**Background**
A builder of belt-driven robot axes needs a compact drive for a vertical axis: an AC servo motor with reduction gearhead, holding brake, position encoder and belt pulley, delivered as one unit. About 3,000 are needed a year. It sells as a middle-priced product.

**Goals**
- Motor rating 400 W. Output 8.5 N·m rated and 25.5 N·m peak, at 429 rpm.
- Lift a 20 kg load hanging on the belt with at least a fifth of the rated torque in reserve, and move the belt at 1.2 m/s or more.
- Hold that load with a factor of two when power fails.
- Backlash at the output of 15 arcmin or less, since the axis reverses constantly.
- Output bearings that run 10,000 h with a belt load of 900 N.
- Motor replaceable without opening the gears.

**Constraints**
- Room: 360 mm along the axis, 100 x 100 mm across it, loose cables apart. Mass up to 4.5 kg.
- The machine's rail takes four M6 screws in a row, 24 mm apart. The output axis lies 45 mm above the rail, and the belt's centre 29 mm ahead of the screws.
- Belt: T5, 16 mm wide.
- Motor and gearhead use the common 60 mm servo face: 50 mm spigot, four holes on a 70 mm circle, 14 mm shaft.
- Cabinet supply: 220 V three-phase, 2.7 A continuous and 8.1 A peak; 24 V at 0.5 A for the brake; 5 V for an encoder of 2,500 lines.
- At least 2.5 mm of creepage from winding to earth.
- Indoors, 0 to 40 °C. Dust and light oil splash must stay out of windings, brake, encoder and gears.
- The maker machines and assembles in-house. Its regular suppliers cover moulding, sheet metal, casting, winding, gear cutting, forging, extrusion, stamping, electronics, heat treatment and coating.

# The design

## What the belt asks of the output

A hanging 20 kg pulls 196 N. A 38-tooth T5 pulley has a pitch radius of 38 × 5 / 2π = 30.2 mm, so the load takes 5.9 N·m, 70% of the rating. The belt moves 190 mm a turn, or 1.36 m/s at 429 rpm. Fewer than 34 teeth would miss 1.2 m/s, and more than 43 would eat the torque reserve.

Peak torque pulls 25.5 / 0.03024 = 843 N, which explains the 900 N belt load.

## A fast motor and one coaxial gear stage

At 3000 rpm, 400 W is 1.27 N·m. A 7:1 reduction at about 96% efficiency gives 8.5 N·m and 429 rpm.

| Choice | Alternative at the brief's limits | Chosen |
|---|---|---|
| Drive | Direct motor of the same section: stack 45 × 8.5 / 1.27 = 301 mm, too long once brake and encoder are added | 45 mm stack and gearhead |
| Gearing | Spur pair with the same pinion: one mesh takes 3.8 / 0.0036 = 1,056 N at peak, so it needs three times the face width, and the axis shifts sideways | Planetary, three meshes at 352 N |
| Brake | On the output: 11.9 N·m for a factor of two | On the motor shaft: 1.7 N·m |

The gears are module 0.6: a 12-tooth sun, three 30-tooth planets and a fixed 72-tooth ring, so the ratio is 1 + 72/12 = 7. Planets are 12 mm wide.

Backlash comes from the tooth thinning. The sun mesh has 0.026 mm, the ring mesh 0.036 mm and the needle bearings 0.005 mm. At the 12.6 mm orbit that is (0.031 + 0.005) / 12.6 = 2.9 mrad, or 9.8 arcmin.

## Keeping the belt's pull off the teeth

Carrier and output shaft are one piece, on two 6203 bearings 43 mm apart. The belt runs 27 mm ahead of the front one, which takes 900 × 70 / 43 = 1,465 N. With its 9.55 kN rating it lasts (9,550 / 1,465)³ = 277 million turns, about 10,800 h. At 31 mm apart the unit would be 12 mm shorter, but the bearing would take 1,684 N and last about 7,000 h. A 6303 is 47 mm outside and would leave half a millimetre of wall in the 48 mm nose that passes through the plate.

At the pulley key, the shaft's core is 11 mm across. Peak torque twists it to 16 × 25,500 / (π × 11³) = 98 MPa, and 900 N of belt, 8 mm ahead of the key's inner end, bends it to 55 MPa. Together that is √(55² + 3 × 98²) = 178 MPa, or 356 MPa doubled for the keyseat's notch, under the 650 MPa yield of tempered 42CrMo4. Fatigue there under reversing torque is still to be worked out. The key's straight 11 mm bears 3,640 N on 2 mm of height, or 165 MPa, under the 305 MPa yield of normalised C45.

## Joining motor and gearhead without play

The sun is pressed into a slit hub, which a clamp ring squeezes onto the 14 mm motor shaft. The motor's keyway stays empty, since the clamp alone carries the torque. An 8 mm hole in the adapter reaches the clamp screw, so the motor comes off with that screw and four M4.

## A motor inside 60 mm

Twelve slots and eight poles fit a 54 mm stator with a 30 mm bore. The amplifier's 2.7 A must give 1.27 N·m; the winding is laid out for 0.5 N·m per ampere, still to be tested. Eight magnets sit in milled seats under glass tape, 0.35 mm clear of the bore.

Slot liners, wedges and the insulators' base plates stand 3 mm beyond each end of the stack, since 2.5 mm would leave nothing for a liner that shifts. Above the base plates each coil end has 2.7 × 5.6 = 15.1 mm², a little more than the 14.6 mm² beside its tooth. The stator is shrunk into the frame, whose bore also centres the front flange and the rear bearing bracket.

## Holding the load when power fails

Six springs press with 200 N on a disc with two linings at 15.5 mm mean radius. At a friction value of 0.35 they hold 200 × 0.35 × 0.0155 × 2 = 2.2 N·m. The hanging load puts 5.93 / 7 = 0.85 N·m on the motor shaft. The coil's 1,360 turns draw 10.8 W at 24 V, or 0.45 A; with 1,260 turns, cold copper at 0 °C would take 0.52 A. The coil's pocket is 22 mm across inside to take them, and hot and at 21.6 V the coil still pulls about 270 N against the springs' 200 N. Three spacers set the 0.2 mm air gap.

## An encoder that adds no rigid bearing

The rotor has two bearings in the motor, and the gearhead's input bearing makes a third. The encoder therefore rides on the shaft's 6 mm stub with its own pair, and a formed spring keeps its body from turning while yielding in the other directions. Its slots trim the phase by 6° each way.

## Pieces, materials and processes

| Pieces | Material | Process and what it asks |
|---|---|---|
| Motor flange, bearing bracket, brake housing, encoder cover | A380 | Die-cast: draft, cored pockets, stock on machined seats |
| Stator frame | 6063-T6 | Extruded, then bored and tapped |
| Gear housing | 6061-T6 | Fluted extrusion, bored in one chucking |
| Adapter, output flange | 6061-T6 | Turned from square bar, which gives the outline |
| Mounting plate | 6061-T6 | Milled |
| Carrier shaft | 42CrMo4 | Forged, turned, milled, ground |
| Sun, planets | 16MnCr5 | Hobbed, case-hardened |
| Ring gear | 42CrMo4 | Broached from tempered tube |
| Planet pins | 100Cr6 | Hardened and ground as needle raceways |
| Input hub; clamp ring | 42CrMo4; C45 | Turned and slit |
| Laminations | M400-50A | Stamped, 90 a motor |
| Motor shaft, rotor core | C45 | Turned, milled, ground |
| Pulley; its flanges | C45; DC01 | Hobbed; stamped and staked on |
| Brake body, armature, plate | S235 | Turned, or laser-cut and ground |
| Friction disc, brake hub | C45 | Turned |
| Encoder body, shaft, disc hub | 6061-T6, 303, brass | Turned, with centring seats in one chucking |
| Encoder tether | 301 spring strip | Laser-cut and formed |
| End insulators; cable caps and lead cover | PA6-GF30; PBT-GF30 | Moulded |
| Brake spacers; brake springs | 303; spring steel | Faced to length; coiled |
| Stator and encoder boards | FR4 | Etched |
| Gaskets | NBR | Laser-cut from sheet |
| End cap, bearing spacer | 11SMnPb30 | Turned |

Bearings, seals, the clamp hole's plug, magnets, linings, screws and the code disc are bought.

## Cables and sealing

All outlets are on top. In the power and encoder caps, a hexagonal ferrule crimped on the cable sits in moulded ribs, which take pull, push and twist. Green goes to its own earth screw on the frame. Five housing joints have O-rings, the cover and outlets have flat gaskets, a lip seal closes the output, and a rubber plug shuts the clamp hole, which would otherwise let dust and splash into the adapter.

## Order of assembly and service

1. Wind the stator, shrink it into the frame, and solder the power leads through the open rear.
2. Guide in the rotor with its front flange, then add bracket, brake and encoder. Phase the encoder before its cover goes on.
3. Fit planets and pins to the carrier, and the carrier to the output flange. Add ring and housing, then the plate, then the adapter with hub and sun.
4. Join motor and gearhead, tighten the clamp, plug its hole, and add the pulley.

Both cables are captive. The encoder's unplugs once the rear cover is off; the power cable is soldered inside, so changing it means opening the motor from the rear and pulling off the pressed brake hub.

## Check against the brief

- **Power, torque and speed:** 8.5 and 25.5 N·m at 429 rpm by calculation. Winding torque and clamp grip are to be tested.
- **20 kg lift:** 30% in reserve, met on the rated torque. **Belt speed:** 1.36 m/s, met.
- **Holding:** factor 2.6 at a friction value of 0.35, met by calculation. Worn or oily linings are to be tested.
- **Backlash:** 9.8 arcmin in the gears at nominal sizes; the spread is to be tested. At the limits of its JS9 keyway the pulley's key could add 0.045 / 7 = 6.4 mrad, or 22 arcmin, so keys must be fitted without play.
- **Bearing life:** met by calculation, about 10,800 h at 900 N. A belt tensioned to 400 N gives about 120,000 h.
- **Motor exchange:** met for the gears. Holding the load meanwhile is missed: it must be propped first, because the brake leaves with the motor.
- **Room:** 330 mm long, 88 x 90 mm across, met.
- **Mass:** 3.55 kg by comparison with similar units, of which 0.1 kg is for the wider bearing spacing, and about 4.0 kg by adding the pieces; both are under 4.5 kg. The pulley for a 32 mm belt would add about 0.3 kg.
- **Rail, belt and servo faces:** met in size; the belt's strength is missed, as below.
- **Supply:** brake 0.45 A at 20 °C. Started at 0 °C, its colder copper takes 0.45 / (1 − 0.0039 × 20) = 0.49 A, within 0.5 A at nominal resistance. That leaves 2% for the wire's spread, so each coil must measure at least 24 / (0.5 × 0.922) = 52.1 Ω at 20 °C. Motor current is to be tested with the winding.
- **Creepage:** 3 mm at the stack's ends at nominal sizes, so a liner may shift by 0.5 mm; past the wedges at the slot openings it is to be tested. So is the 1.8 mm of air between the coil ends and the front flange, at the withstand voltage.
- **Dust and splash:** the adapter's 8 mm clamp hole is closed by a plug 0.5 mm wider than the hole. The joint between motor and adapter has only bare faces and a spigot; it needs an O-ring, not drawn yet. Plug and joints are to be tested.
- **Heat at 40 °C:** to be tested. The winding has no temperature sensor and relies on the amplifier's overload cut-out.
- **Price and 3,000 a year:** not costed; pieces, tooling and assembly time must be priced at that volume. Coiled springs and rubber gaskets lie outside the regular suppliers' trades and need a source.

Two more points stay open. At 900 N, bearing play and bending may use up the 0.036 mm of radial room in the sun's meshes, and the teeth then carry some belt load. The shaft's tilt must be worked out at the bearings' greatest play; if it exceeds that room, they need a closer clearance class. A 16 mm T5 belt takes only about 460 N of the 843 N peak, so the amplifier's torque limit must be set to the belt.

To be done next; none of these is in the model below yet, and the release waits for all three:

1. Add a pin that locks the pulley to the plate against 2 × 5.93 = 11.9 N·m while the motor is off. Its place has to be worked out: the plate's 50 mm bore leaves it no metal behind the pulley's core, and the pulley's length waits for the belt's width.
2. Widen the belt to 32 mm, good for 460 × 2 = 920 N, because the closing brake, at the linings' upper friction value of 0.45, can pull 200 × 0.45 × 0.0155 × 2 × 7 / 0.0302 = 647 N whatever the amplifier's limit. The buyer must agree to the width, and the longer pulley needs room with the belt's centre kept in place: it grows 8 mm each way, and the output flange's nose ends 3 mm behind it.
3. Add the O-ring between motor and adapter, at the root of the motor's spigot as in the other housing joints.

design.py (build123d, millimetres) builds the pieces and their assembly, and ends with product, the parts list, where each made piece names the folder of its shop programs. Part 1 of 3:

FILE: design.py
"""Geared servo axis: 400 W AC servo motor with brake and encoder, 7:1 planetary gearhead, plate and timing pulley."""
from math import acos, cos, degrees, pi, radians, sin, tan

from build123d import *


# Round pieces lie along their own z. A row of steps is (diameter, z where it ends); a groove is (diameter, from, to).

# Fits and edges
REGISTER = 0.01  # a centring spigot, h6, under its H6 recess
SLIP = 0.05
PRESS = 0.03
BEARING_FIT = 0.01  # k5
EDGE = 0.3
CAST_STOCK, ROOT_R = 0.3, 0.6
WALL_DRAFT, CORE_DRAFT, HUB_DRAFT, PLASTIC_DRAFT = 0.8, 1.6, 3, 1
PITCH = {2: 0.4, 2.5: 0.45, 3: 0.5, 4: 0.7, 5: 0.8, 6: 1}
CLEARANCE = {2: 2.4, 2.5: 2.9, 3: 3.4, 4: 4.5, 5: 5.5}
CORD, GLAND_DEPTH, GLAND_WIDTH = 1, 0.8, 1.4  # O-rings at the spigots' roots
KEY_WIDTH, KEYSEAT_DEPTH = 5, 3  # DIN 6885 on a 14 mm shaft
END_THREAD_DEPTH = 12  # M5 in both shaft ends

# Standard 60 mm servo face: spigot 50 h7, four holes on a 70 circle
FRAME, CORNER_D, PILOT_D, BOLT_CIRCLE = 60, 80, 50, 70
BOLT = BOLT_CIRCLE / 2 * cos(radians(45))
NOTCH_R, FRAME_EDGE_R = 5, 1
ALL_ROUND = 90  # a step that leaves the square outline as it is

# Motor housings; a name ending in _AT is a distance from the motor face
FLANGE_T, FRAME_L, BRACKET_T, BRAKE_HOUSING_L, COVER_L = 7, 75, 6, 38, 41
COVER_GASKET_T, COVER_GAP = 1.5, 1.2
BRACKET_AT = FLANGE_T + FRAME_L
BRAKE_HOUSING_AT = BRACKET_AT + BRACKET_T
REAR_FACE_AT = BRAKE_HOUSING_AT + BRAKE_HOUSING_L
COVER_AT = REAR_FACE_AT + COVER_GAP
STATOR_D, SPIGOT_L, PILOT_L = 54, 3.5, 3
STACK_AT, STACK_L, FLANGE_END = 21.5, 45, 14
GLAND_D = STATOR_D + 2 * GLAND_DEPTH
FLANGE_OUTSIDE = [(PILOT_D - REGISTER, 0), (ALL_ROUND, FLANGE_T), (STATOR_D - REGISTER, FLANGE_T + SPIGOT_L), (46, FLANGE_END)]
FLANGE_INSIDE = [(30, 0), (35, FLANGE_END)]
FLANGE_GROOVE = (37, 11, 12.6)  # DIN 472
FRAME_INSIDE = [(GLAND_D, GLAND_WIDTH), (STATOR_D, SPIGOT_L + 1), (52.5, STACK_AT - FLANGE_T),
                (STATOR_D, FRAME_L - GLAND_WIDTH), (GLAND_D, FRAME_L)]
BRACKET_OUTSIDE = [(STATOR_D - REGISTER, 0), (ALL_ROUND, BRACKET_T), (STATOR_D - SLIP, BRACKET_T + SPIGOT_L)]
BRACKET_INSIDE = [(26, 7), (18, BRACKET_T + SPIGOT_L)]
TIE = (15.6, 25.9)  # M3 tie screws in the frame's lobes
TIE_SINK_D, FRONT_SINK, REAR_SINK, TIE_THREAD = 6, 3.5, 5.5, 8.5
COVER_SCREW, COVER_THREAD, COVER_FLANGE_T = (-16.5, 26.5), 9.5, 6
COVER_LEDGE, COVER_END_R, COVER_END_T = 12.6, 3, 2.5
COVER_GROOVE_X, COVER_GROOVE_W, COVER_GROOVE_FLOOR = 15.2, 4.8, 22
COVER_ROOM_D, COVER_BAY_W, COVER_BAY, COVER_CEILING = 46.6, 21, 28, 25

# Stator and rotor, 12 slots and 8 poles, 0.5 N m an ampere
SLOTS, POLES, LAMINATION_T = 12, 8, 0.5
LAMINATIONS = round(STACK_L / LAMINATION_T)
STATOR_SHRINK, STATOR_BORE, YOKE_D, TOOTH_W, LINER_T = 0.09, 30, 48, 4, 0.25
TOOTH = [(13, 2.45), (15.6, 3.15), (16.8, TOOTH_W / 2), (25, TOOTH_W / 2)]
CREEPAGE = 3  # insulators, liners and wedges stand this far beyond each end of the stack; 2.5 is asked
INSULATOR_H, INSULATOR_D, INSULATOR_BORE, COIL_WINDOW = 6, 52, 30.4, 4.6
GATE_FLAT_X = INSULATOR_D / 2 - 0.5  # a flat on the insulator's rim keeps the gate's vestige off the frame
LINER_L, WEDGE_R, WEDGE_W = STACK_L + 2 * CREEPAGE, 16.8, 4
END_TURN, COIL_LEAD = CREEPAGE + 2.7, (22, 3.6)
BOARD_T, STATOR_BOARD_BORE, PHASE_PAD_R, PHASE_PAD_ANGLES = 1.6, 32, 18.5, (75, 90, 105)
COIL_PAD_HOLE, PHASE_PAD_HOLE = 0.8, 1.2
STATOR_BOARD_AT = STACK_AT + STACK_L + INSULATOR_H
CORE_BORE, CORE_D, ROTOR_D, BAND_T = 16, 25.6, 29, 0.15
MAGNET_W, MAGNET_T, CROWN_R = 8.5, 3, 8  # this width and crown keep cogging near 1 % of the rated torque
MAGNET_SEAT, CROWN_CENTRE = ROTOR_D / 2 - MAGNET_T, ROTOR_D / 2 - CROWN_R
FRONT_BEARING, REAR_BEARING, REAR_BEARING_AT = (15, 35, 11), (10, 26, 8), 80
NOSE_D, NOSE_L, NOSE_KEYSEAT_AT, NOSE_KEYSEAT_L = 14, 30, -17, 20  # 14 h6 x 30
BRAKE_HUB_AT, BRAKE_HUB_L, BRAKE_HUB_BORE = 92.5, 6, 8
STUB_D, SHAFT_END = 6, 140
SHAFT_STEPS = [(NOSE_D - 0.01, -PILOT_L), (15 + BEARING_FIT, 11), (19, STACK_AT), (CORE_BORE + PRESS, STACK_AT + STACK_L),
               (13, REAR_BEARING_AT), (10 + BEARING_FIT, BRAKE_HUB_AT), (BRAKE_HUB_BORE + PRESS, BRAKE_HUB_AT + BRAKE_HUB_L),
               (7, REAR_FACE_AT), (STUB_D - REGISTER, SHAFT_END)]
SHAFT_GROOVE = (14.3, -1.1, 0)  # DIN 471

# Spring-applied brake: 200 N of springs hold 2.2 N m at a friction value of 0.35; hot and at 21.6 V the coil pulls 270 N
BRAKE_D, BRAKE_BODY_L, BRAKE_BORE, BRAKE_FLOOR = 50, 19, 9, 34
BRAKE_COIL_BORE, BRAKE_COIL_D, BRAKE_COIL_DEPTH = 22, 35, 15
BRAKE_CIRCLE_R, BRAKE_SCREW_ANGLE, BRAKE_THREAD = 20.5, 30, 7.5
LEAD_SLOT_W, LEAD_SLOT_DEPTH, LEAD_CHANNEL = 6, 4.5, 2.5
DISC_D, DISC_T, BRAKE_GAP, SPACER_L, SPACER_D, BRAKE_PLATE_T, PLATES_D, BRAKE_PLATE_BORE = 35, 4, 0.2, 8, 5, 2.8, 50, 22
ARMATURE_T, FORK_PLAY = SPACER_L - DISC_T - BRAKE_GAP, 0.4
HUB_SQUARE, HUB_CORNER_D, HUB_LEAD_IN, DISC_PLAY, DISC_CORNER_R = 16, 20, 0.7, 0.1, 2
LINING_BORE, LINING_T, LINING_PROUD = 27, 1, 0.2
DISC_STEPS = [(LINING_BORE - SLIP, LINING_T), (DISC_D, DISC_T - LINING_T), (LINING_BORE - SLIP, DISC_T - LINING_PROUD)]
SPRINGS, SPRING_D, SPRING_WIRE, SPRING_POCKET_D, SPRING_POCKET = 6, 4.4, 0.8, 4.6, 10
SPRING_L = SPRING_POCKET + BRAKE_GAP
COUNTERSINK_D, SPACER_BORE = 6.8, 3.2
BRAKE_BODY_AT = BRAKE_HOUSING_AT + BRAKE_FLOOR - BRAKE_BODY_L
DISC_AT = BRAKE_BODY_AT - SPACER_L
BOSS_X, BOSS_H, BOSS_THREAD = 24, 6, 6.5
BRAKE_HOUSING_INSIDE = [(GLAND_D, GLAND_WIDTH), (STATOR_D, SPIGOT_L + 1), (51, BRAKE_FLOOR - 3), (BRAKE_D, BRAKE_FLOOR), (18, BRAKE_HOUSING_L)]

# Encoder, 2500 lines
ENCODER_BEARING, ENCODER_BEARING_AT, COLLAR_L, SET_SCREW_Z = (12, 21, 5), 135, 7.5, -4.5
SET_SCREW_ANGLES, ENCODER_TURN = (0, 135), 22.5  # at any phase, one set screw faces a gap between the tether's legs
ENCODER_AT, ENCODER_D, ENCODER_L, ENCODER_SCREW_R, ENCODER_THREAD = 133.3, 42, 17.5, 19, 5.5
TETHER_AT, TETHER_T, TETHER_BEND_R, TETHER_D, TETHER_BORE, LEG_W = REAR_FACE_AT + 0.8, 0.3, 1.2, 36, 30, 11
# A leg is (radius of its inner face, height of its foot's underside, radius at which the foot ends)
HOUSING_LEG = (19.5, REAR_FACE_AT + BOSS_H - TETHER_AT, 26.8)
BODY_LEG = (23.3, ENCODER_AT - TETHER_T - TETHER_AT, 17)
TRIM_ANGLE, TRIM_SLOT_W, DRIVER_HOLE_D = 6, 2.7, 4.8
ENCODER_INSIDE = [(19, ENCODER_BEARING_AT - ENCODER_AT), (21, 12), (34, ENCODER_L)]
ENCODER_SHAFT_STEPS = [(14, 0), (12 + BEARING_FIT, 10), (11.97, 14.5)]
DISC_HUB_AT = ENCODER_BEARING_AT + 2 * ENCODER_BEARING[2]
CODE_DISC_Z, CODE_DISC_BORE, CODE_DISC_D = 3, 18, 33.2
DISC_HUB_STEPS, DISC_HUB_BORE = [(14.5, 1), (22, CODE_DISC_Z), (CODE_DISC_BORE - SLIP, 4.5)], 12
OPTIC_R, LAMP_D, LAMP_L, LAMP_Z = 14.5, 4.7, 6, 6
SENSOR_POCKET_D, SENSOR_POCKET = 10, 1.5  # room for the sensor under the board
ENCODER_BOARD_D, ENCODER_BOARD_HOLE, ENCODER_BOARD_AT = 43, 2.2, ENCODER_AT + ENCODER_L
SOCKET_Y, SOCKET_SIZE, LAMP_PAD, LAMP_PAD_HOLE = 11.2, (17, 5.4, 3.2), (6.5, -13.5), 0.6

# Cable outlets; a cap is (width, length, x where its slanted wall starts)
POWER_CAP, POWER_CAP_AT, ENCODER_CAP, ENCODER_CAP_AT = (23, 27, -2), 68.5, (24, 30, -5), 152.5
CAP_H, CAP_WALL, CAP_SLANT, CAP_EAR, CAP_EAR_T, CAP_SCREW_INSET = 12, 1.8, 35, 6.2, 3.5, 3
CABLE_D, CABLE_H, GROMMET_D, GROMMET_L = 6, 5.5, 8, 3.5
GROMMET_SQUEEZE, CAP_EDGE_R = 0.5, 0.4
# A hexagonal ferrule, crimped on the sheath, lies in a saddle of ribs that takes pull, push and twist
FERRULE_AF, FERRULE_L, FERRULE_IN, FERRULE_PLAY = 8, 2.5, 6.4, 0.1
SADDLE_W, SADDLE_L, SADDLE_Z, SADDLE_RIB, RIB_DRAFT = 11, 5.2, 2.5, 1.4, 0.5
SHEATH_IN = FERRULE_IN + SADDLE_L / 2
LEAD_COVER, LEAD_COVER_AT, LEAD_SCREW_X, LEAD_D = (23, 17, 5), 103, 7, 2
LEAD_MOUTH, LEAD_X, LEAD_Z = (6.4, 3), 1.3, 1.55
GASKET_T, GASKET_GAP, SLEEVE_T = 1, 0.8, 0.25
CAP_PAD_D, COVER_PAD_D = 4.8, 5.6  # pads under the screws stop each gasket at 20 % squeeze
LEAD_SEAT, CAP_SEAT, SEAT_MARGIN, SEAT_R = 29.4, 29.1, 0.6, 1.6  # flats milled on the drafted castings
CAP_SEAT_W = ENCODER_CAP[0] - 1  # with its margins, this flat just takes the gasket and leaves a stout lip on each side
LEAD_H = LEAD_SEAT + GASKET_GAP + LEAD_Z
POWER_HOLE_AT, POWER_HOLE_D, LEAD_HOLE_AT, LEAD_HOLE_D, SIGNAL_HOLE_AT, SIGNAL_HOLE_D = 75.3, 6, 106, 7, 156, 12
EARTH_X, EARTH_AT, LUG_T, LUG_L, EARTH_WASHER_T = -6.2, 76.6, 0.5, 5.6, 0.4

# Gearhead housings
ADAPTER_L, GEAR_HOUSING_L, OUTPUT_FLANGE_T = 41, 46, 15
WAIST_D, CONE_FROM, CONE_TO, FLUTE_D = 70, 27, 33, 11
OUTPUT_FLANGE_AT = ADAPTER_L + GEAR_HOUSING_L
ACCESS_D, ACCESS_X, CLAMP_AT = 8, -10, 15
PLUG_HEAD_D, PLUG_HEAD_T, PLUG_L = 10, 1.5, 6  # a rubber plug shuts the clamp screw's hole
RING_D, RING_W, RING_AT, BOSS_D, BOSS_L = 50, 14, 44.5, 48, 27  # the boss enters the housing before the ring meets the planets
ADAPTER_END = ADAPTER_L + 3.2
INPUT_BEARING, INPUT_BEARING_AT = (20, 37, 9), 25
ADAPTER_INSIDE = [(PILOT_D, PILOT_L + 0.5), (38, 22.5), (33, INPUT_BEARING_AT), (37, 38), (43, ADAPTER_END)]
ADAPTER_GROOVE = (39, 34, 35.6)  # DIN 472
GEAR_HOUSING_INSIDE = [(RING_D + 2 * GLAND_DEPTH, GLAND_WIDTH), (RING_D, RING_AT + RING_W - ADAPTER_L),
                       (BOSS_D, GEAR_HOUSING_L - GLAND_WIDTH), (BOSS_D + 2 * GLAND_DEPTH, GEAR_HOUSING_L)]
# Two 6203 stand 43 apart; the front one, 27 behind the belt, is located, and the rear one floats in the bore
OUTPUT_BEARING, OUTPUT_BEARING_AT, BEARING_SPACER_L, INNER_SPACER = (17, 40, 12), 63, 31, (17.1, 22)
OUTPUT_SHOULDER_AT = OUTPUT_BEARING_AT + 2 * OUTPUT_BEARING[2] + BEARING_SPACER_L
SHOULDER_Z, OUTPUT_PILOT_L, OUTPUT_NOSE_D = OUTPUT_SHOULDER_AT - OUTPUT_FLANGE_AT, 7, 48
SEAL_D, SEAL_W, SEAL_Z = 35, 5, SHOULDER_Z + 2
OUTPUT_OUTSIDE = [(BOSS_D - REGISTER, 0), (CORNER_D, OUTPUT_FLANGE_T), (PILOT_D - REGISTER, OUTPUT_FLANGE_T + OUTPUT_PILOT_L),
                  (OUTPUT_NOSE_D, SEAL_Z + SEAL_W)]
OUTPUT_INSIDE = [(43, OUTPUT_BEARING_AT - OUTPUT_FLANGE_AT - 0.4), (OUTPUT_BEARING[1], SHOULDER_Z), (33, SEAL_Z), (SEAL_D, SEAL_Z + SEAL_W)]
OUTPUT_GROOVE = (42.5, SHOULDER_Z - OUTPUT_BEARING[2] - 1.85, SHOULDER_Z - OUTPUT_BEARING[2])  # DIN 472
GEAR_TIE, GEAR_TIE_SINK_D, GEAR_TIE_SINK, GEAR_TIE_THREAD, MOTOR_THREAD = (16, 25), 7.5, 25, 10, 10  # M4
RING_PIN_D, RING_PIN_L, RING_PIN_AT = 3, 6, RING_AT + 3
RING_SLOT_W, RING_SLOT_DEPTH = RING_PIN_D + 0.1, 1.2  # the ring slides in along the pin
RING_SHRINK, RING_CLOSING = 0.08, 0.01  # 0.05 is left at 70 C; the tooth spaces are cut wider by what the shrink closes them

# Planetary stage
MODULE, PRESSURE_ANGLE, SUN_TEETH, PLANET_TEETH, PLANETS = 0.6, 20, 12, 30, 3
SHIFT = 0.3  # outward on the sun, inward on planets and ring
RING_TEETH = SUN_TEETH + 2 * PLANET_TEETH
RATIO = 1 + RING_TEETH / SUN_TEETH
THINNING, SUN_THINNING = 0.018, 0.008  # off each tooth: with the needles' play, under 10 arcmin of backlash at the output
TOOTH_LEAD_IN = 0.8
RING_TIP_R = MODULE * (RING_TEETH / 2 - 0.8 - SHIFT)  # short tips stay off the planets' fillets
ORBIT_R = MODULE * (SUN_TEETH + PLANET_TEETH) / 2
PLANET_AT, PLANET_W, PIN_D, PIN_PRESS, PIN_L, PIN_VENT_D = 45, 12, 6, 0.02, 20, 3
NEEDLE_D, NEEDLE_L, NEEDLE_PLAY = 1.5, 9.8, 0.005  # the planet's bore is 9 G6
THRUST_BORE, THRUST_D, THRUST_T = 7, 13, 1.2  # DIN 988; it turns with its planet, clear of the pin
THRUST_RECESS, THRUST_SEAT_D, THRUST_PLAY = 0.7, THRUST_D + 0.1, 0.1  # a washer bonded into each recess shuts the needle cage in
PLANET_BORE = PIN_D + 2 * NEEDLE_D + NEEDLE_PLAY
PLANET_INSIDE = [(THRUST_SEAT_D, THRUST_RECESS), (PLANET_BORE, PLANET_W - THRUST_RECESS), (THRUST_SEAT_D, PLANET_W)]
SUN_AT, SUN_W, SUN_SHANK_D, SUN_SHANK_L, SUN_PRESS = 40.5, 17, 6, 9, 0.035
HUB_AT, HUB_NECK_D, HUB_BORE_DEPTH, HUB_SLIT_L, SLIT_W = 8, 16, 23, 12, 1
HUB_OUTSIDE = [(HUB_NECK_D - 0.02, 13), (20 + BEARING_FIT, 26), (24, 28), (14, SUN_AT - HUB_AT)]
HUB_INSIDE = [(SUN_SHANK_D, SUN_AT - HUB_AT)]
HUB_GROOVE = (19, 15.7, 17)  # DIN 471
CLAMP_D, CLAMP_W, CLAMP_SCREW_X, CLAMP_SEAT, CLAMP_SINK_D = 34, 12, -11, 5, 7.5
CARRIER_AT, CARRIER_D, CAGE_L, CAGE_BORE, CAGE_DEPTH, WINDOW_W, WINDOW_R = 41, 41, 21, 9.3, 17.5, 21.6, 3.2  # the bore guides the sun into mesh
WINDOW_H, WINDOW_FLOOR, WINDOW_LEAD_IN = PLANET_W + 2 * (THRUST_T - THRUST_RECESS + THRUST_PLAY), 2, 0.8
WINDOW_Z = PLANET_AT + PLANET_W / 2 - CARRIER_AT

# Plate and pulley, T5 with 38 teeth for a 16 mm belt
PLATE_W, PLATE_H, PLATE_T = 88, 90, 16
PLATE_AT = OUTPUT_FLANGE_AT + OUTPUT_FLANGE_T
AXIS_Z = PLATE_H / 2
FOOT_HOLES, FOOT_THREAD = (-36, -12, 12, 36), 12  # M6 in the lower edge
PULLEY_AT, PULLEY_L, PULLEY_BORE, PULLEY_TURN = 128, 22, 14, 120
PULLEY_TEETH, BELT_PITCH, PULLEY_D = 38, 5, 59.65
PULLEY_MODULE, PULLEY_SHIFT, PULLEY_THINNING = 1.5, 0.8, 0.5  # the hob that generates the 50 degree grooves
RIM_D, RIM_BORE, RIM_T, RIM_SEAT_L = 64, 52, 1.5, 2.5
KEYWAY_W, KEYWAY_TOP, KEY_L = KEY_WIDTH, 9.3, 16  # DIN 6885, a JS9 keyway for a reversing drive
BELT_AT = PULLEY_AT + PULLEY_L / 2
END_CAP_D, END_CAP_L, END_CAP_SEAT, END_CAP_EDGE = 28, 12, 5.5, 0.8
END_CAP_INSIDE = [(CLEARANCE[5], END_CAP_SEAT), (10, END_CAP_L)]
CARRIER_L = PULLEY_AT + PULLEY_L - 0.5 - CARRIER_AT
CARRIER_STEPS = [(CARRIER_D, CAGE_L), (22, OUTPUT_BEARING_AT - CARRIER_AT), (17 + BEARING_FIT, 84),
                 (16.6, PULLEY_AT - CARRIER_AT), (PULLEY_BORE - 0.02, CARRIER_L)]
CARRIER_GROOVE = (16.2, OUTPUT_SHOULDER_AT - CARRIER_AT, OUTPUT_SHOULDER_AT - CARRIER_AT + 1.1)  # DIN 471

BELOW = (Align.CENTER, Align.CENTER, Align.MAX)
ABOVE = (Align.CENTER, Align.CENTER, Align.MIN)
FLIP = Rot(180, 0, 0)
TO_X, TO_Y = Rot(0, 90, 0), Rot(-90, 0, 0)


def polar(r, angle):
    return r * cos(radians(angle)), r * sin(radians(angle))


def quad(x, y):
    """A point in each corner of the frame."""
    return [(x, y), (-y, x), (-x, -y), (y, -x)]


BOLTS = quad(BOLT, BOLT)
BRAKE_SCREWS = [polar(BRAKE_CIRCLE_R, BRAKE_SCREW_ANGLE + 120 * k) for k in range(3)]
SPRING_PLACES = [polar(BRAKE_CIRCLE_R, 360 / SPRINGS * k) for k in range(SPRINGS)]
PLANET_ANGLES = [360 / PLANETS * k for k in range(PLANETS)]
PINS = [polar(ORBIT_R, angle) for angle in PLANET_ANGLES]
BOSSES = [(BOSS_X, 0), (-BOSS_X, 0)]
TETHER_SCREWS = [(0, ENCODER_SCREW_R), (0, -ENCODER_SCREW_R)]
BOARD_SCREWS = quad(*polar(ENCODER_SCREW_R, 45))
PHASE_PADS = [polar(PHASE_PAD_R, angle) for angle in PHASE_PAD_ANGLES]
LEAD_SCREWS = [(LEAD_SCREW_X, 0), (-LEAD_SCREW_X, 0)]


def cap_screws(cap):
    x, y = cap[0] / 2 - CAP_SCREW_INSET, cap[1] / 2 - CAP_SCREW_INSET
    return [(-x, y), (x, -y)]


def cap_mouth(cap):
    """The middle of a cap's slanted wall, with z along the cable that leaves it."""
    width, length, start = cap
    run = (width / 2 - start) / 2
    return Pos(start + run, length / 2 - run * tan(radians(CAP_SLANT)), CABLE_H) * Rot(0, 0, -CAP_SLANT) * TO_Y


def on_top(points, z):
    return [Pos(x, y, z) for x, y in points]


def underneath(points, z):
    return [Pos(x, y, z) * FLIP for x, y in points]


# ---------------------------------------------------------------- sketches and hole shapes

def contour(steps, start=0, inside=False, edge=EDGE):
    """(radius, z) along a row of steps, with a lead-in chamfer on each outer corner."""
    way, points = -1 if inside else 1, []
    for k, (d, end) in enumerate(steps):
        rises = [way * (d - steps[j][0]) / 2 if 0 <= j < len(steps) else 2 * edge for j in (k - 1, k + 1)]
        first, last = [min(edge, round(rise / 2, 1)) if rise > 0.15 else 0 for rise in rises]
        points += [(d / 2 - way * first, start), (d / 2, start + first)] if first else [(d / 2, start)]
        points += [(d / 2, end - last), (d / 2 - way * last, end)] if last else [(d / 2, end)]
        start = end
    return points


def bore(steps, start=0):
    return contour(steps, start, inside=True)


def blind_bore(d, depth):
    return [*bore([(d, depth)])[:2], (d / 2, depth)]


def cast_contour(steps, start, inside=False):
    """The same steps as cast, with machining stock and draft away from the step on the parting."""
    way, points = -1 if inside else 1, []
    crest = max(range(len(steps)), key=lambda k: way * steps[k][0])
    levels = [z + (CAST_STOCK if k > crest else -CAST_STOCK) for k, z in enumerate([start, *(end for _, end in steps)])]
    for k, (d, _) in enumerate(steps):
        r = min(d, GLAND_D) / 2 + way * CAST_STOCK
        wide = r + way * (levels[k + 1] - levels[k]) * tan(radians(HUB_DRAFT))
        points += zip((wide, r) if k > crest else (r, wide), levels[k:k + 2])
    return points


def half_section(outside, inside=None):
    inside = inside or [(0, outside[0][1]), (0, outside[-1][1])]
    with BuildSketch(Plane.XZ) as half:
        Polygon(*outside, *inside[::-1], align=None)
    return half.sketch


def band(d0, d1, z0, z1):
    """Half section of a plain ring."""
    return half_section([(d1 / 2, z0), (d1 / 2, z1)], [(d0 / 2, z0), (d0 / 2, z1)])


def shaft_groove(d, z0, z1):
    return band(d, d + 3, z0, z1)


def bore_groove(d, z0, z1):
    return band(d - 3, d, z0, z1)


def cored_ring(r0, r1, floor, mouth):
    """Half section of a drafted ring pocket with a rounded floor."""
    flare = abs(mouth - floor) * tan(radians(HUB_DRAFT))
    with BuildSketch(Plane.XZ) as pocket:
        Polygon((r0, floor), (r1, floor), (r1 + flare, mouth), (r0 - flare, mouth), align=None)
        fillet([v for v in pocket.vertices() if abs(v.Y - floor) < 0.01], 1)
    return pocket.sketch


def square_section(corner_d, z=0):
    with BuildSketch(Plane.XY.offset(z)) as outline:
        Rectangle(FRAME, FRAME)
        Circle(corner_d / 2, mode=Mode.INTERSECT)
    return outline.sketch


def frame_section(z=0, inset=0):
    """The motor's square, its corners notched for the mounting screws."""
    side, notch = FRAME - 2 * inset, BOLT - NOTCH_R - inset + FRAME / 4
    with BuildSketch(Plane.XY.offset(z)) as outline:
        Rectangle(side, side)
        with Locations(*quad(notch, notch)):
            RectangleRounded(FRAME / 2, FRAME / 2, NOTCH_R + inset, mode=Mode.SUBTRACT)
        fillet([v for v in outline.vertices() if max(abs(v.X), abs(v.Y)) > side / 2 - 0.01], FRAME_EDGE_R)
    return outline.sketch


def fluted_section():
    with BuildSketch() as outline:
        add(square_section(WAIST_D))
        with Locations(*BOLTS):
            Circle(FLUTE_D / 2, mode=Mode.SUBTRACT)
    return outline.sketch


def cover_room():
    """Round the encoder, with bays for the tether's ears and the wires."""
    with BuildSketch() as room:
        Circle(COVER_ROOM_D / 2)
        Rectangle(2 * COVER_BAY, COVER_BAY_W)
        with Locations((0, (COVER_CEILING - COVER_BAY) / 2)):
            Rectangle(COVER_BAY_W, COVER_CEILING + COVER_BAY)
        fillet(room.vertices(), 2)
    return room.sketch


def outlet_seat(width, length, height, z):
    with BuildSketch(Plane((0, height, z), x_dir=(1, 0, 0), z_dir=(0, 1, 0))) as seat:
        RectangleRounded(width + 2 * SEAT_MARGIN, length + 2 * SEAT_MARGIN, SEAT_R)
    return seat.sketch


def toothed_section(module, teeth, root_r, tip_r, thickness, turn=0):
    """Involute teeth of that thickness on the pitch circle, the first one at the angle turn."""
    pitch_r = module * teeth / 2
    base_r = pitch_r * cos(radians(PRESSURE_ANGLE))

    def involute(r):
        angle = acos(base_r / max(r, base_r))
        return tan(angle) - angle

    def flank(r, middle, side):
        return polar(r, middle + side * degrees(thickness / (2 * pitch_r) + involute(pitch_r) - involute(r)))

    foot_r, step = max(root_r, base_r), 360 / teeth
    radii = [foot_r + (tip_r - foot_r) * (k / 4) ** 1.5 for k in range(5)]
    with BuildLine() as tooth:
        for side in (-1, 1):
            Spline(*[flank(r, 0, side) for r in radii])
            if foot_r > root_r:
                Line(flank(root_r, 0, side), flank(foot_r, 0, side))
        ThreePointArc(flank(tip_r, 0, -1), (tip_r, 0), flank(tip_r, 0, 1))
        ThreePointArc(flank(root_r, 0, 1), polar(root_r, step / 2), flank(root_r, step, -1))
    with BuildSketch() as outline:
        make_face([edge.rotate(Axis.Z, turn + step * k) for k in range(teeth) for edge in tooth.edges()])
    return outline.sketch


def tip_radius(teeth, shift):
    return MODULE * (teeth / 2 + 1 + shift)


def tooth_thickness(shift):
    return MODULE * (pi / 2 + 2 * shift * tan(radians(PRESSURE_ANGLE)))


def gear_section(teeth, shift, thinning):
    return toothed_section(MODULE, teeth, MODULE * (teeth / 2 - 1.25 + shift), tip_radius(teeth, shift), tooth_thickness(shift) - thinning)


def tooth_end(r, z, way, outward=1):
    """Half section of the lead-in on the teeth's ends: r is their tips' radius, and way points from the face at z into the gear."""
    run = TOOTH_LEAD_IN + EDGE
    with BuildSketch(Plane.XZ) as corner:
        Polygon((r - outward * TOOTH_LEAD_IN, z), (r + outward * EDGE, z), (r + outward * EDGE, z + way * run), align=None)
    return corner.sketch


def ring_gear_opening():
    return toothed_section(MODULE, RING_TEETH, RING_TIP_R, MODULE * (RING_TEETH / 2 + 1.25 - SHIFT), tooth_thickness(-SHIFT) + THINNING + RING_CLOSING)


def pilot_depth(m, depth):
    return depth + 3 * PITCH[m]


def tapped(m, depth):
    """A blind tapped hole down from z = 0, ending in the tap drill's point."""
    r, floor = (m - PITCH[m]) / 2, -pilot_depth(m, depth)
    with BuildPart() as hole:
        with BuildSketch(Plane.XZ):
            Polygon((0, 0), (0, floor - r * tan(radians(31))), (r, floor), (r, -depth), (m / 2, -depth), (m / 2, 0), align=None)
        revolve(axis=Axis.Z)
    return hole.part


def tapered(outline, height, angle, end_r=0):
    """An outline drawn out along z, narrowing by its draft, its far end rounded."""
    with BuildPart() as prism:
        extrude(outline, height, dir=(0, 0, 1))
        draft(prism.faces().sort_by(Axis.Z)[1:-1], Plane(outline.center(), z_dir=(0, 0, height)), angle)
        if end_r:
            fillet(rims(prism, outline.center().Z + height), end_r)
    return prism.part


def circles(part, z, radii):
    """The whole circles at that height with a radius in that span."""
    return [e for e in part.edges().filter_by(GeomType.CIRCLE) if e.is_closed and abs(e.arc_center.Z - z) < 0.01 and radii[0] < e.radius < radii[1]]


def rims(part, z):
    """The outlines of the level faces at that height."""
    return [e for face in part.faces().filter_by(Plane.XY) if abs(face.center().Z - z) < 0.01 for e in face.outer_wire().edges()]


def make_sleeve(bore_d, outer_d, length):
    """A turned ring with broken edges."""
    with BuildPart() as sleeve:
        revolve(half_section(contour([(outer_d, length)]), bore([(bore_d, length)])), Axis.Z)
    return sleeve.part


def make_ring(bore_d, outer_d, length):
    with BuildPart() as ring:
        revolve(band(bore_d, outer_d, 0, length), Axis.Z)
    return ring.part


# ---------------------------------------------------------------- motor housings

def motor_flange_casting():
    with BuildPart() as casting:
        add(tapered(square_section(CORNER_D, FLANGE_T + CAST_STOCK), -(FLANGE_T + 2 * CAST_STOCK), CORE_DRAFT))
        revolve(half_section(cast_contour(FLANGE_OUTSIDE, -PILOT_L)), Axis.Z)
        revolve(half_section(cast_contour(FLANGE_INSIDE, -PILOT_L, inside=True)), Axis.Z, mode=Mode.SUBTRACT)
        revolve(cored_ring(21, 24.2, 1.5, 15), Axis.Z, mode=Mode.SUBTRACT)
        for z in (-CAST_STOCK, FLANGE_T + CAST_STOCK):
            fillet(circles(casting, z, (PILOT_D / 2, FRAME / 2)), ROOT_R)
    return casting.part


def make_motor_flange():
    with BuildPart() as flange:
        add(motor_flange_casting())
        revolve(half_section(contour(FLANGE_OUTSIDE, -PILOT_L), bore(FLANGE_INSIDE, -PILOT_L)), Axis.Z, mode=Mode.INTERSECT)
        revolve(bore_groove(*FLANGE_GROOVE), Axis.Z, mode=Mode.SUBTRACT)
        with Locations(*BOLTS):
            Hole(CLEARANCE[5] / 2)
        with Locations(*underneath(quad(*TIE), 0)):
            CounterBoreHole(CLEARANCE[3] / 2, TIE_SINK_D / 2, FRONT_SINK)
    return flange.part


def make_stator_frame():
    with BuildPart() as frame:
        extrude(frame_section(), FRAME_L)
        revolve(half_section(bore(FRAME_INSIDE)), Axis.Z, mode=Mode.SUBTRACT)
        with Locations(*underneath(quad(*TIE), 0), *on_top(quad(*TIE), FRAME_L)):
            add(tapped(3, TIE_THREAD), mode=Mode.SUBTRACT)
        top_holes = [(0, POWER_HOLE_AT, POWER_HOLE_D), (EARTH_X, EARTH_AT, 3), *[(x, POWER_CAP_AT - y, 2.5) for x, y in cap_screws(POWER_CAP)]]
        for x, at, d in top_holes:
            with Locations(Pos(x, FRAME / 2, at - FLANGE_T) * TO_Y):
                Hole(d / 2, 8)
    return frame.part


def bearing_bracket_casting():
    with BuildPart() as casting:
        add(tapered(frame_section(-CAST_STOCK), BRACKET_T + 2 * CAST_STOCK, CORE_DRAFT))
        revolve(half_section(cast_contour(BRACKET_OUTSIDE, -SPIGOT_L)), Axis.Z)
        revolve(half_section(cast_contour(BRACKET_INSIDE, -SPIGOT_L, inside=True)), Axis.Z, mode=Mode.SUBTRACT)
        revolve(cored_ring(16.5, 24.5, 3, -4), Axis.Z, mode=Mode.SUBTRACT)
        revolve(cored_ring(16.5, 24.5, BRACKET_T + CAST_STOCK, 10), Axis.Z, mode=Mode.SUBTRACT)
        for z in (-CAST_STOCK, BRACKET_T + CAST_STOCK):
            fillet(circles(casting, z, (STATOR_D / 2, FRAME / 2)), ROOT_R)
        fillet(circles(casting, BRACKET_INSIDE[0][1] - CAST_STOCK, (10, 13)), ROOT_R)
    return casting.part


def make_bearing_bracket():
    with BuildPart() as bracket:
        add(bearing_bracket_casting())
        revolve(half_section(contour(BRACKET_OUTSIDE, -SPIGOT_L), bore(BRACKET_INSIDE, -SPIGOT_L)), Axis.Z, mode=Mode.INTERSECT)
        with Locations(*quad(*TIE)):
            Hole(CLEARANCE[3] / 2)
    return bracket.part


def brake_housing_casting():
    mouth_r, seat_r, seat_z = STATOR_D / 2 - CAST_STOCK, BRAKE_D / 2 - CAST_STOCK, BRAKE_FLOOR - 3
    hole_r, floor = BRAKE_HOUSING_INSIDE[-1][0] / 2 - CAST_STOCK, BRAKE_FLOOR - CAST_STOCK
    room = [(mouth_r, -CAST_STOCK), (mouth_r - seat_z * tan(radians(CORE_DRAFT)), seat_z), (seat_r, seat_z), (seat_r - 0.3, floor),
            (hole_r, floor), (hole_r - 0.4, BRAKE_HOUSING_L)]
    with BuildPart() as casting:
        add(tapered(frame_section(-CAST_STOCK), BRAKE_HOUSING_L + CAST_STOCK, WALL_DRAFT))
        revolve(half_section(room), Axis.Z, mode=Mode.SUBTRACT)
        with Locations(*on_top(BOSSES, BRAKE_HOUSING_L)):
            Cone(3.4, 3, BOSS_H + CAST_STOCK, align=ABOVE)
        fillet(circles(casting, floor, (20, 25)) + circles(casting, seat_z, (25, 27)) + circles(casting, BRAKE_HOUSING_L, (3, 4)), 0.5)
    return casting.part


def make_brake_housing():
    with BuildPart() as housing:
        add(brake_housing_casting())
        split(bisect_by=Plane.XY)
        split(bisect_by=Plane.XY.offset(BRAKE_HOUSING_L + BOSS_H), keep=Keep.BOTTOM)
        revolve(half_section(bore(BRAKE_HOUSING_INSIDE)[:-2] + [(BRAKE_HOUSING_INSIDE[-1][0] / 2, BRAKE_HOUSING_L)]), Axis.Z, mode=Mode.SUBTRACT)
        with Locations(*on_top(quad(*TIE), BRAKE_HOUSING_L)):
            CounterBoreHole(CLEARANCE[3] / 2, TIE_SINK_D / 2, REAR_SINK)
        with Locations(*on_top(quad(*COVER_SCREW), BRAKE_HOUSING_L)):
            add(tapped(3, COVER_THREAD), mode=Mode.SUBTRACT)
        with Locations(*on_top(BOSSES, BRAKE_HOUSING_L + BOSS_H)):
            add(tapped(2.5, BOSS_THREAD), mode=Mode.SUBTRACT)
        with Locations(*on_top(BRAKE_SCREWS, BRAKE_HOUSING_L)):
            CounterSinkHole(CLEARANCE[3] / 2, COUNTERSINK_D / 2, 5, 90)
        extrude(outlet_seat(*LEAD_COVER[:2], LEAD_SEAT, LEAD_COVER_AT - BRAKE_HOUSING_AT), 1, mode=Mode.SUBTRACT)
        for x, at, d in [(0, LEAD_HOLE_AT, LEAD_HOLE_D), *[(x, LEAD_COVER_AT, 2.5) for x, _ in LEAD_SCREWS]]:
            with Locations(Pos(x, LEAD_SEAT, at - BRAKE_HOUSING_AT) * TO_Y):
                Hole(d / 2, 8)
    return housing.part


def encoder_cover_casting():
    end = Plane.XY.offset(COVER_L)
    lean = COVER_L * tan(radians(WALL_DRAFT))
    wall, corner = BOLT - NOTCH_R - lean, (Align.MIN, Align.MIN)
    with BuildPart() as casting:
        with BuildSketch():
            Rectangle(FRAME, FRAME)
        extrude(amount=COVER_L, taper=WALL_DRAFT)
        fillet(casting.edges().group_by(Axis.Z)[-1].sort_by(Axis.Y)[:3], COVER_END_R)
        for ledge, depth in ((wall, COVER_L), (COVER_LEDGE, COVER_L - COVER_FLANGE_T)):  # corner notches, then screw reliefs
            with BuildSketch(end, mode=Mode.PRIVATE) as notches:
                with PolarLocations(0, 4), Locations((wall, ledge)):
                    RectangleRounded(FRAME / 2, FRAME / 2, NOTCH_R + lean, align=corner)
            add([tapered(face, -depth, WALL_DRAFT, 0.5 * (depth < COVER_L)) for face in notches.sketch.faces()], mode=Mode.SUBTRACT)
        with BuildSketch(end, mode=Mode.PRIVATE) as grooves:  # grooves core out the other four lobes
            with PolarLocations(0, 4), Locations((COVER_GROOVE_X, COVER_GROOVE_FLOOR)):
                RectangleRounded(COVER_GROOVE_W, 12, 1.5, align=(Align.CENTER, Align.MIN))
        add([tapered(face, COVER_FLANGE_T - COVER_L, WALL_DRAFT, ROOT_R) for face in grooves.sketch.faces()], mode=Mode.SUBTRACT)
        extrude(cover_room(), COVER_L - COVER_END_T, taper=CORE_DRAFT, mode=Mode.SUBTRACT)
        fillet(rims(casting, COVER_L - COVER_END_T), ROOT_R)
        with Locations(*quad(*COVER_SCREW)):
            Cylinder(COVER_PAD_D / 2, COVER_GAP, align=BELOW)
    return casting.part


def make_encoder_cover():
    with BuildPart() as cover:
        add(encoder_cover_casting())
        with Locations(*quad(*COVER_SCREW)):
            Hole(CLEARANCE[3] / 2)
        extrude(outlet_seat(CAP_SEAT_W, ENCODER_CAP[1] + 4, CAP_SEAT, ENCODER_CAP_AT + 2 - COVER_AT), 1, mode=Mode.SUBTRACT)
        for x, at, d in [(0, SIGNAL_HOLE_AT, SIGNAL_HOLE_D), *[(x, ENCODER_CAP_AT - y, 2.5) for x, y in cap_screws(ENCODER_CAP)]]:
            with Locations(Pos(x, CAP_SEAT, at - COVER_AT) * TO_Y):
                Hole(d / 2, 10)
    return cover.part


def make_cover_gasket():
    r = COVER_PAD_D / 2 + 0.2
    with BuildPart() as gasket:
        with BuildSketch():
            add(frame_section(inset=0.2))
            add(cover_room(), mode=Mode.SUBTRACT)
            with PolarLocations(0, 4), Locations((COVER_SCREW[0] + r, COVER_SCREW[1] - r)):
                RectangleRounded(4 * r, 4 * r, r, align=(Align.MAX, Align.MIN), mode=Mode.SUBTRACT)
        extrude(amount=COVER_GASKET_T)
    return gasket.part


# ---------------------------------------------------------------- stator and rotor

def slot_outline(angle=0):
    """The room between the tooth at that angle and the next, open into the bore."""
    step = 360 / SLOTS
    with BuildSketch() as slot:
        Polygon((0, 0), polar(STATOR_D, angle), polar(STATOR_D, angle + step), align=None)
        Circle(YOKE_D / 2, mode=Mode.INTERSECT)
        Circle(STATOR_BORE / 2 - 1, mode=Mode.SUBTRACT)
        with Locations(Rot(0, 0, angle), Rot(0, 0, angle + step)):
            Polygon(*[(x, -y) for x, y in TOOTH], *TOOTH[::-1], align=None, mode=Mode.SUBTRACT)
        fillet(slot.vertices().sort_by_distance((0, 0))[-2:], 0.6)
    return slot.sketch


def make_lamination():
    with BuildPart() as lamination:
        with BuildSketch():
            Circle((STATOR_D + STATOR_SHRINK) / 2)
            with PolarLocations(0, SLOTS):
                add(slot_outline(), mode=Mode.SUBTRACT)
            Circle(STATOR_BORE / 2, mode=Mode.SUBTRACT)
        extrude(amount=LAMINATION_T)
    return lamination.part


def make_slot_liner():
    """It wraps the tooth tips too, and runs on through both end insulators."""
    slot = slot_outline()
    with BuildPart() as liner:
        with BuildSketch():
            add(slot)
            offset(slot, -LINER_T, mode=Mode.SUBTRACT)
            Circle(INSULATOR_BORE / 2, mode=Mode.SUBTRACT)
        extrude(amount=LINER_L)
    return liner.part


def make_slot_wedge():
    """A strip folded to a T: its feet close the slot, and its blade parts the two coils."""
    outward = (Align.MIN, Align.CENTER)
    with BuildPart() as wedge:
        with BuildSketch():
            with Locations((WEDGE_R, 0)):
                Rectangle(LINER_T, WEDGE_W, align=outward)
                Rectangle(YOKE_D / 2 - WEDGE_R, 2 * LINER_T, align=outward)
            Circle(YOKE_D / 2 - LINER_T, mode=Mode.INTERSECT)
        extrude(amount=LINER_L)
    return wedge.part


def make_end_insulator():
    lean = INSULATOR_H * tan(radians(PLASTIC_DRAFT))
    with BuildPart() as insulator:
        revolve(half_section([(INSULATOR_D / 2, 0), (INSULATOR_D / 2 - lean, INSULATOR_H)], [(24.4, 0), (24.4 + lean, INSULATOR_H)]), Axis.Z)
        with BuildSketch():  # it covers teeth and yoke
            Circle(INSULATOR_D / 2 - 1)
            with PolarLocations(0, SLOTS):
                add(slot_outline(), mode=Mode.SUBTRACT)
            Circle(INSULATOR_BORE / 2, mode=Mode.SUBTRACT)
        extrude(amount=CREEPAGE)
        with BuildSketch(Plane.XY.offset(CREEPAGE)):  # lips keep the turns out of the bore
            with PolarLocations(15.9, SLOTS):
                Rectangle(1.2, 4.4)
        extrude(amount=END_TURN - CREEPAGE, taper=PLASTIC_DRAFT)
        split(bisect_by=Plane((GATE_FLAT_X, 0, 0), z_dir=(INSULATOR_H, 0, lean)), keep=Keep.BOTTOM)
    return insulator.part


def make_coil():
    """The winding of one tooth, with both its ends."""
    with BuildPart() as coil:
        for x, width in ((17.2, 8.4), (22.8, 11.2)):
            with BuildSketch(Plane.YZ.offset(x)):
                RectangleRounded(width, STACK_L + 2 * END_TURN, 3)
        loft()
        Box(FRAME, COIL_WINDOW, LINER_L, mode=Mode.SUBTRACT)
        with Locations(*on_top([(COIL_LEAD[0], side * COIL_LEAD[1]) for side in (-1, 1)], STACK_L / 2)):
            Cylinder(0.3, INSULATOR_H + BOARD_T + 0.6, align=ABOVE)
    return coil.part


def make_stator_board():
    with BuildPart() as board:
        revolve(band(STATOR_BOARD_BORE, INSULATOR_D, 0, BOARD_T), Axis.Z)
        with PolarLocations(COIL_LEAD[0], SLOTS), Locations((0, COIL_LEAD[1]), (0, -COIL_LEAD[1])):
            Hole(COIL_PAD_HOLE / 2)
        with Locations(*PHASE_PADS):
            Hole(PHASE_PAD_HOLE / 2)
    return board.part


def keyseat(shaft_d, z, length):
    """On the +x side of a shaft."""
    with BuildSketch(Plane.YZ.offset(shaft_d / 2 - KEYSEAT_DEPTH)) as seat:
        with Locations((0, z)):
            SlotOverall(length, KEY_WIDTH, rotation=90)
    return seat.sketch


def make_motor_shaft():
    with BuildPart() as shaft:
        revolve(half_section(contour(SHAFT_STEPS, -NOSE_L)), Axis.Z)
        revolve(shaft_groove(*SHAFT_GROOVE), Axis.Z, mode=Mode.SUBTRACT)
        extrude(keyseat(NOSE_D, NOSE_KEYSEAT_AT, NOSE_KEYSEAT_L), KEY_WIDTH, mode=Mode.SUBTRACT)  # stays empty in a clamping hub
        with Locations(Pos(0, 0, -NOSE_L) * FLIP):
            add(tapped(5, END_THREAD_DEPTH), mode=Mode.SUBTRACT)
    return shaft.part


def make_rotor_core():
    with BuildPart() as core:
        add(make_sleeve(CORE_BORE, CORE_D, STACK_L))  # a solid yoke under the magnets
        with BuildSketch():  # the ribs between the seats set the pole pitch
            with PolarLocations(MAGNET_SEAT, POLES):
                Rectangle(MAGNET_T, MAGNET_W + SLIP, align=(Align.MIN, Align.CENTER))
        extrude(amount=STACK_L, mode=Mode.SUBTRACT)
    return core.part

def make_magnet():
    with BuildPart() as magnet:
        with BuildSketch():
            with Locations((MAGNET_SEAT, 0)):
                Rectangle(2 * MAGNET_T, MAGNET_W, align=(Align.MIN, Align.CENTER))
            with Locations((CROWN_CENTRE, 0)):
                Circle(CROWN_R, mode=Mode.INTERSECT)
        extrude(amount=STACK_L)
    return magnet.part


def make_rotor_band():
    """Tape wound taut from crown to crown."""
    with BuildPart() as tape:
        with BuildSketch():
            centres = RegularPolygon(CROWN_CENTRE, POLES, mode=Mode.PRIVATE)
            offset(centres, CROWN_R + BAND_T, mode=Mode.ADD)
            offset(centres, CROWN_R, mode=Mode.SUBTRACT)
        extrude(amount=STACK_L)
    return tape.part


def make_wave_washer():
    crests = [(x, 0.9 * (k % 2)) for k, x in enumerate(range(-18, 19, 6))]
    with BuildPart() as washer:
        with BuildSketch(Plane.XZ):
            Polygon(*crests, *[(x, z + 0.3) for x, z in crests[::-1]], align=None)
        extrude(amount=15, both=True)
        revolve(band(21.2, 25.6, -1, 2), Axis.Z, mode=Mode.INTERSECT)
    return washer.part


# ---------------------------------------------------------------- brake

def make_brake_body():
    with BuildPart() as body:
        add(make_sleeve(BRAKE_BORE, BRAKE_D - SLIP, BRAKE_BODY_L))
        revolve(band(BRAKE_COIL_BORE, BRAKE_COIL_D, 0, BRAKE_COIL_DEPTH), Axis.Z, mode=Mode.SUBTRACT)
        with Locations((0, BRAKE_CIRCLE_R, 0)):
            Box(LEAD_SLOT_W, 12, LEAD_SLOT_DEPTH, align=ABOVE, mode=Mode.SUBTRACT)
        with Locations((0, BRAKE_D / 2, 0)):  # the leads lie here while the brake slides into its housing
            Box(LEAD_SLOT_W, 2 * LEAD_CHANNEL, BRAKE_BODY_L, align=ABOVE, mode=Mode.SUBTRACT)
        with Locations(*SPRING_PLACES):
            Hole(SPRING_POCKET_D / 2, SPRING_POCKET)
        with Locations(*BRAKE_SCREWS):
            Hole((3 - PITCH[3]) / 2)
        with Locations(*on_top(BRAKE_SCREWS, 0), *on_top(BRAKE_SCREWS, BRAKE_BODY_L)):
            Hole(3 / 2, BRAKE_THREAD)
    return body.part


def make_armature():
    with BuildPart() as armature:
        with BuildSketch():
            Circle(PLATES_D / 2)
            Circle(BRAKE_BORE / 2, mode=Mode.SUBTRACT)  # it covers the whole inner pole
            with PolarLocations(BRAKE_CIRCLE_R + 4, 3, BRAKE_SCREW_ANGLE):  # forks slide on the spacers and take the torque
                SlotCenterToCenter(8, SPACER_D + FORK_PLAY, mode=Mode.SUBTRACT)
        extrude(amount=ARMATURE_T)
    return armature.part


def make_brake_plate():
    with BuildPart() as plate:
        revolve(band(BRAKE_PLATE_BORE, PLATES_D, 0, BRAKE_PLATE_T), Axis.Z)
        with Locations(*underneath(BRAKE_SCREWS, 0)):
            CounterSinkHole(CLEARANCE[3] / 2, COUNTERSINK_D / 2, counter_sink_angle=90)
    return plate.part


def make_friction_disc():
    """The steel core; a lining is bonded round the boss on each side."""
    with BuildPart() as disc:
        revolve(half_section(contour(DISC_STEPS, LINING_PROUD)), Axis.Z)
        with BuildSketch():
            RectangleRounded(HUB_SQUARE + DISC_PLAY, HUB_SQUARE + DISC_PLAY, DISC_CORNER_R)
        extrude(amount=DISC_T, mode=Mode.SUBTRACT)
        chamfer([edge for face in disc.faces().filter_by(Plane.XY).sort_by(Axis.Z)[::3] for edge in face.inner_wires()[0].edges()], EDGE)
    return disc.part


def brake_hub_outside():
    return contour([(HUB_CORNER_D, BRAKE_HUB_L)], edge=HUB_LEAD_IN)


def make_brake_hub():
    with BuildPart() as hub:
        Box(HUB_SQUARE, HUB_SQUARE, BRAKE_HUB_L, align=ABOVE)
        chamfer(hub.edges().group_by(Axis.Z)[-1], HUB_LEAD_IN)
        revolve(half_section(brake_hub_outside(), bore([(BRAKE_HUB_BORE, BRAKE_HUB_L)])), Axis.Z, mode=Mode.INTERSECT)
    return hub.part


def make_brake_spacer():
    return make_ring(SPACER_BORE, SPACER_D, SPACER_L)


# ---------------------------------------------------------------- encoder

def make_encoder_body():
    with BuildPart() as body:
        revolve(half_section(contour([(ENCODER_D, ENCODER_L)]), bore(ENCODER_INSIDE)), Axis.Z)
        with Locations(*underneath(TETHER_SCREWS, 0), *on_top(BOARD_SCREWS, ENCODER_L)):
            add(tapped(2, ENCODER_THREAD), mode=Mode.SUBTRACT)
        with Locations((0, -OPTIC_R)):
            Hole((LAMP_D + 0.1) / 2)
        with Locations((0, -OPTIC_R, ENCODER_L)):
            Cylinder(SENSOR_POCKET_D / 2, SENSOR_POCKET, align=BELOW, mode=Mode.SUBTRACT)
    return body.part


def make_encoder_shaft():
    with BuildPart() as shaft:
        revolve(half_section(contour(ENCODER_SHAFT_STEPS, -COLLAR_L), bore([(STUB_D, ENCODER_SHAFT_STEPS[-1][1])], -COLLAR_L)), Axis.Z)
        with Locations(*[Pos(0, 0, SET_SCREW_Z) * Rot(0, 0, angle) * TO_X for angle in SET_SCREW_ANGLES]):
            Cylinder(3 / 2, 10, align=ABOVE, mode=Mode.SUBTRACT)
    return shaft.part


def make_disc_hub():
    with BuildPart() as hub:
        revolve(half_section(contour(DISC_HUB_STEPS), bore([(DISC_HUB_BORE, DISC_HUB_STEPS[-1][1])])), Axis.Z)
    return hub.part


def tether_frame(reach_x, reach_y):
    """The ring with four strips that reach so far, and the holes that a driver passes to the body's screws."""
    with BuildSketch() as frame:
        Circle(TETHER_D / 2)
        Rectangle(2 * reach_x, LEG_W)
        Rectangle(LEG_W, 2 * reach_y)
        fillet([v for v in frame.vertices() if max(abs(v.X), abs(v.Y)) < TETHER_D / 2], 1)
        Circle(TETHER_BORE / 2, mode=Mode.SUBTRACT)
        with Locations(*TETHER_SCREWS):
            Circle(DRIVER_HOLE_D / 2, mode=Mode.SUBTRACT)
    return frame.sketch


def tether_leg(leg):
    r, height, end = leg
    middle = TETHER_T / 2
    with BuildPart() as strip:
        with BuildSketch(Plane.XZ):
            with BuildLine():
                FilletPolyline((r - TETHER_BEND_R - EDGE, middle), (r + middle, middle), (r + middle, height + middle), (end, height + middle),
                               radius=TETHER_BEND_R + middle)
            trace(line_width=TETHER_T)
        extrude(amount=LEG_W / 2, both=True)
    return strip.part


def trim_slot():
    """On the +x side; the encoder turns this far each way to trim its phase."""
    with BuildSketch() as slot:
        SlotArc(Edge.make_circle(BOSS_X, start_angle=-TRIM_ANGLE, end_angle=TRIM_ANGLE), TRIM_SLOT_W)
    return slot.sketch


def make_tether():
    """A formed gimbal, stiff only in turning: the free ring yields along the shaft, and each pair of legs one way across it."""
    with BuildPart() as tether:
        extrude(tether_frame(HOUSING_LEG[0] - TETHER_BEND_R, BODY_LEG[0] - TETHER_BEND_R), TETHER_T)
        with PolarLocations(0, 2):
            add(tether_leg(HOUSING_LEG))
        with PolarLocations(0, 2, 90):
            add(tether_leg(BODY_LEG))
        with BuildSketch(Plane.XY.offset(HOUSING_LEG[1])):
            with PolarLocations(0, 2):
                add(trim_slot())
        extrude(amount=TETHER_T, mode=Mode.SUBTRACT)
        with Locations(*TETHER_SCREWS):
            Hole(ENCODER_BOARD_HOLE / 2)
    return tether.part


def make_encoder_board():
    with BuildPart() as board:
        Cylinder(ENCODER_BOARD_D / 2, BOARD_T, align=ABOVE)
        with Locations(*BOARD_SCREWS):
            Hole(ENCODER_BOARD_HOLE / 2)
        with Locations(LAMP_PAD, (-LAMP_PAD[0], LAMP_PAD[1])):
            Hole(LAMP_PAD_HOLE / 2)
    return board.part


def make_lamp():
    with BuildPart() as lamp:
        Cylinder(LAMP_D / 2, LAMP_L, align=ABOVE)
        fillet(lamp.edges().sort_by(Axis.Z)[-1], 1.5)
        with Locations((-1.25, 0), (1.25, 0)):
            Cylinder(0.25, 3, align=BELOW)
    return lamp.part


def make_board_socket():
    """Molex Pico-Clasp, 15 ways, open toward +y."""
    with BuildPart() as socket:
        Box(*SOCKET_SIZE, align=ABOVE)
        with Locations((0, SOCKET_SIZE[1] / 2, 0.7)):
            Box(15.8, 6, 1.8, align=ABOVE, mode=Mode.SUBTRACT)
    return socket.part


def make_board_plug():
    with BuildPart() as plug:
        with Locations((0, SOCKET_SIZE[1] / 2 - 1.5, 0.7)):
            Box(15.8, 3, 1.8, align=ABOVE)
        with Locations((0, SOCKET_SIZE[1] / 2 + 1, 0.3)):
            Box(SOCKET_SIZE[0], 2, 2.6, align=ABOVE)
    return plug.part


def make_encoder_plug():
    """Fifteen ways in three rows, with a latch; the cable enters at the origin."""
    with BuildPart() as plug:
        Box(13.6, 22, 24, align=ABOVE)
        with Locations((0, 0, 24)), GridLocations(4.2, 4.2, 3, 5):
            Box(3.4, 3.4, 9, align=BELOW, mode=Mode.SUBTRACT)
        with Locations((0, 12, 12)):
            Box(4, 2, 10, align=ABOVE)
    return plug.part


# ---------------------------------------------------------------- cable outlets

def cap_outline(cap, inset=0):
    width, length, start = cap
    x, y, slope = width / 2 - inset, length / 2 - inset, tan(radians(CAP_SLANT))
    start -= inset * tan(radians(CAP_SLANT / 2))
    with BuildSketch() as outline:
        Polygon((-x, -y), (x, -y), (x, y - (x - start) * slope), (start, y), (-x, y), align=None)
        if inset:
            add(cap_ears(cap, inset), mode=Mode.SUBTRACT)
        offset(amount=-1)  # in and out again rounds the corners
        offset(amount=1)
    return outline.sketch


def cap_ears(cap, wall=0, z=0):
    with BuildSketch(Plane.XY.offset(z)) as ears:
        with Locations((-cap[0] / 2, cap[1] / 2), (cap[0] / 2, -cap[1] / 2)):
            RectangleRounded(2 * (CAP_EAR + wall), 2 * (CAP_EAR + wall), 2.8 + wall)
    return ears.sketch


def cap_saddle(cap):
    """Under the ceiling: a cheek on each of two flats of the ferrule, with a lip at both its ends and a rib to the wall."""
    middle = (cap_mouth(cap) * Pos(0, 0, -FERRULE_IN)).position
    with BuildSketch(Plane.XY.offset(CAP_H - CAP_WALL)) as saddle:
        with Locations(Pos(middle.X, middle.Y) * Rot(0, 0, -CAP_SLANT)):
            Rectangle(SADDLE_W, SADDLE_L)
            Rectangle(2 * cap[0], SADDLE_RIB)
            Rectangle(FERRULE_AF + FERRULE_PLAY, FERRULE_L + FERRULE_PLAY, mode=Mode.SUBTRACT)
            Rectangle(CABLE_D + FERRULE_PLAY, SADDLE_L, mode=Mode.SUBTRACT)
        add(cap_outline(cap, CAP_WALL / 2), mode=Mode.INTERSECT)
    return saddle.sketch
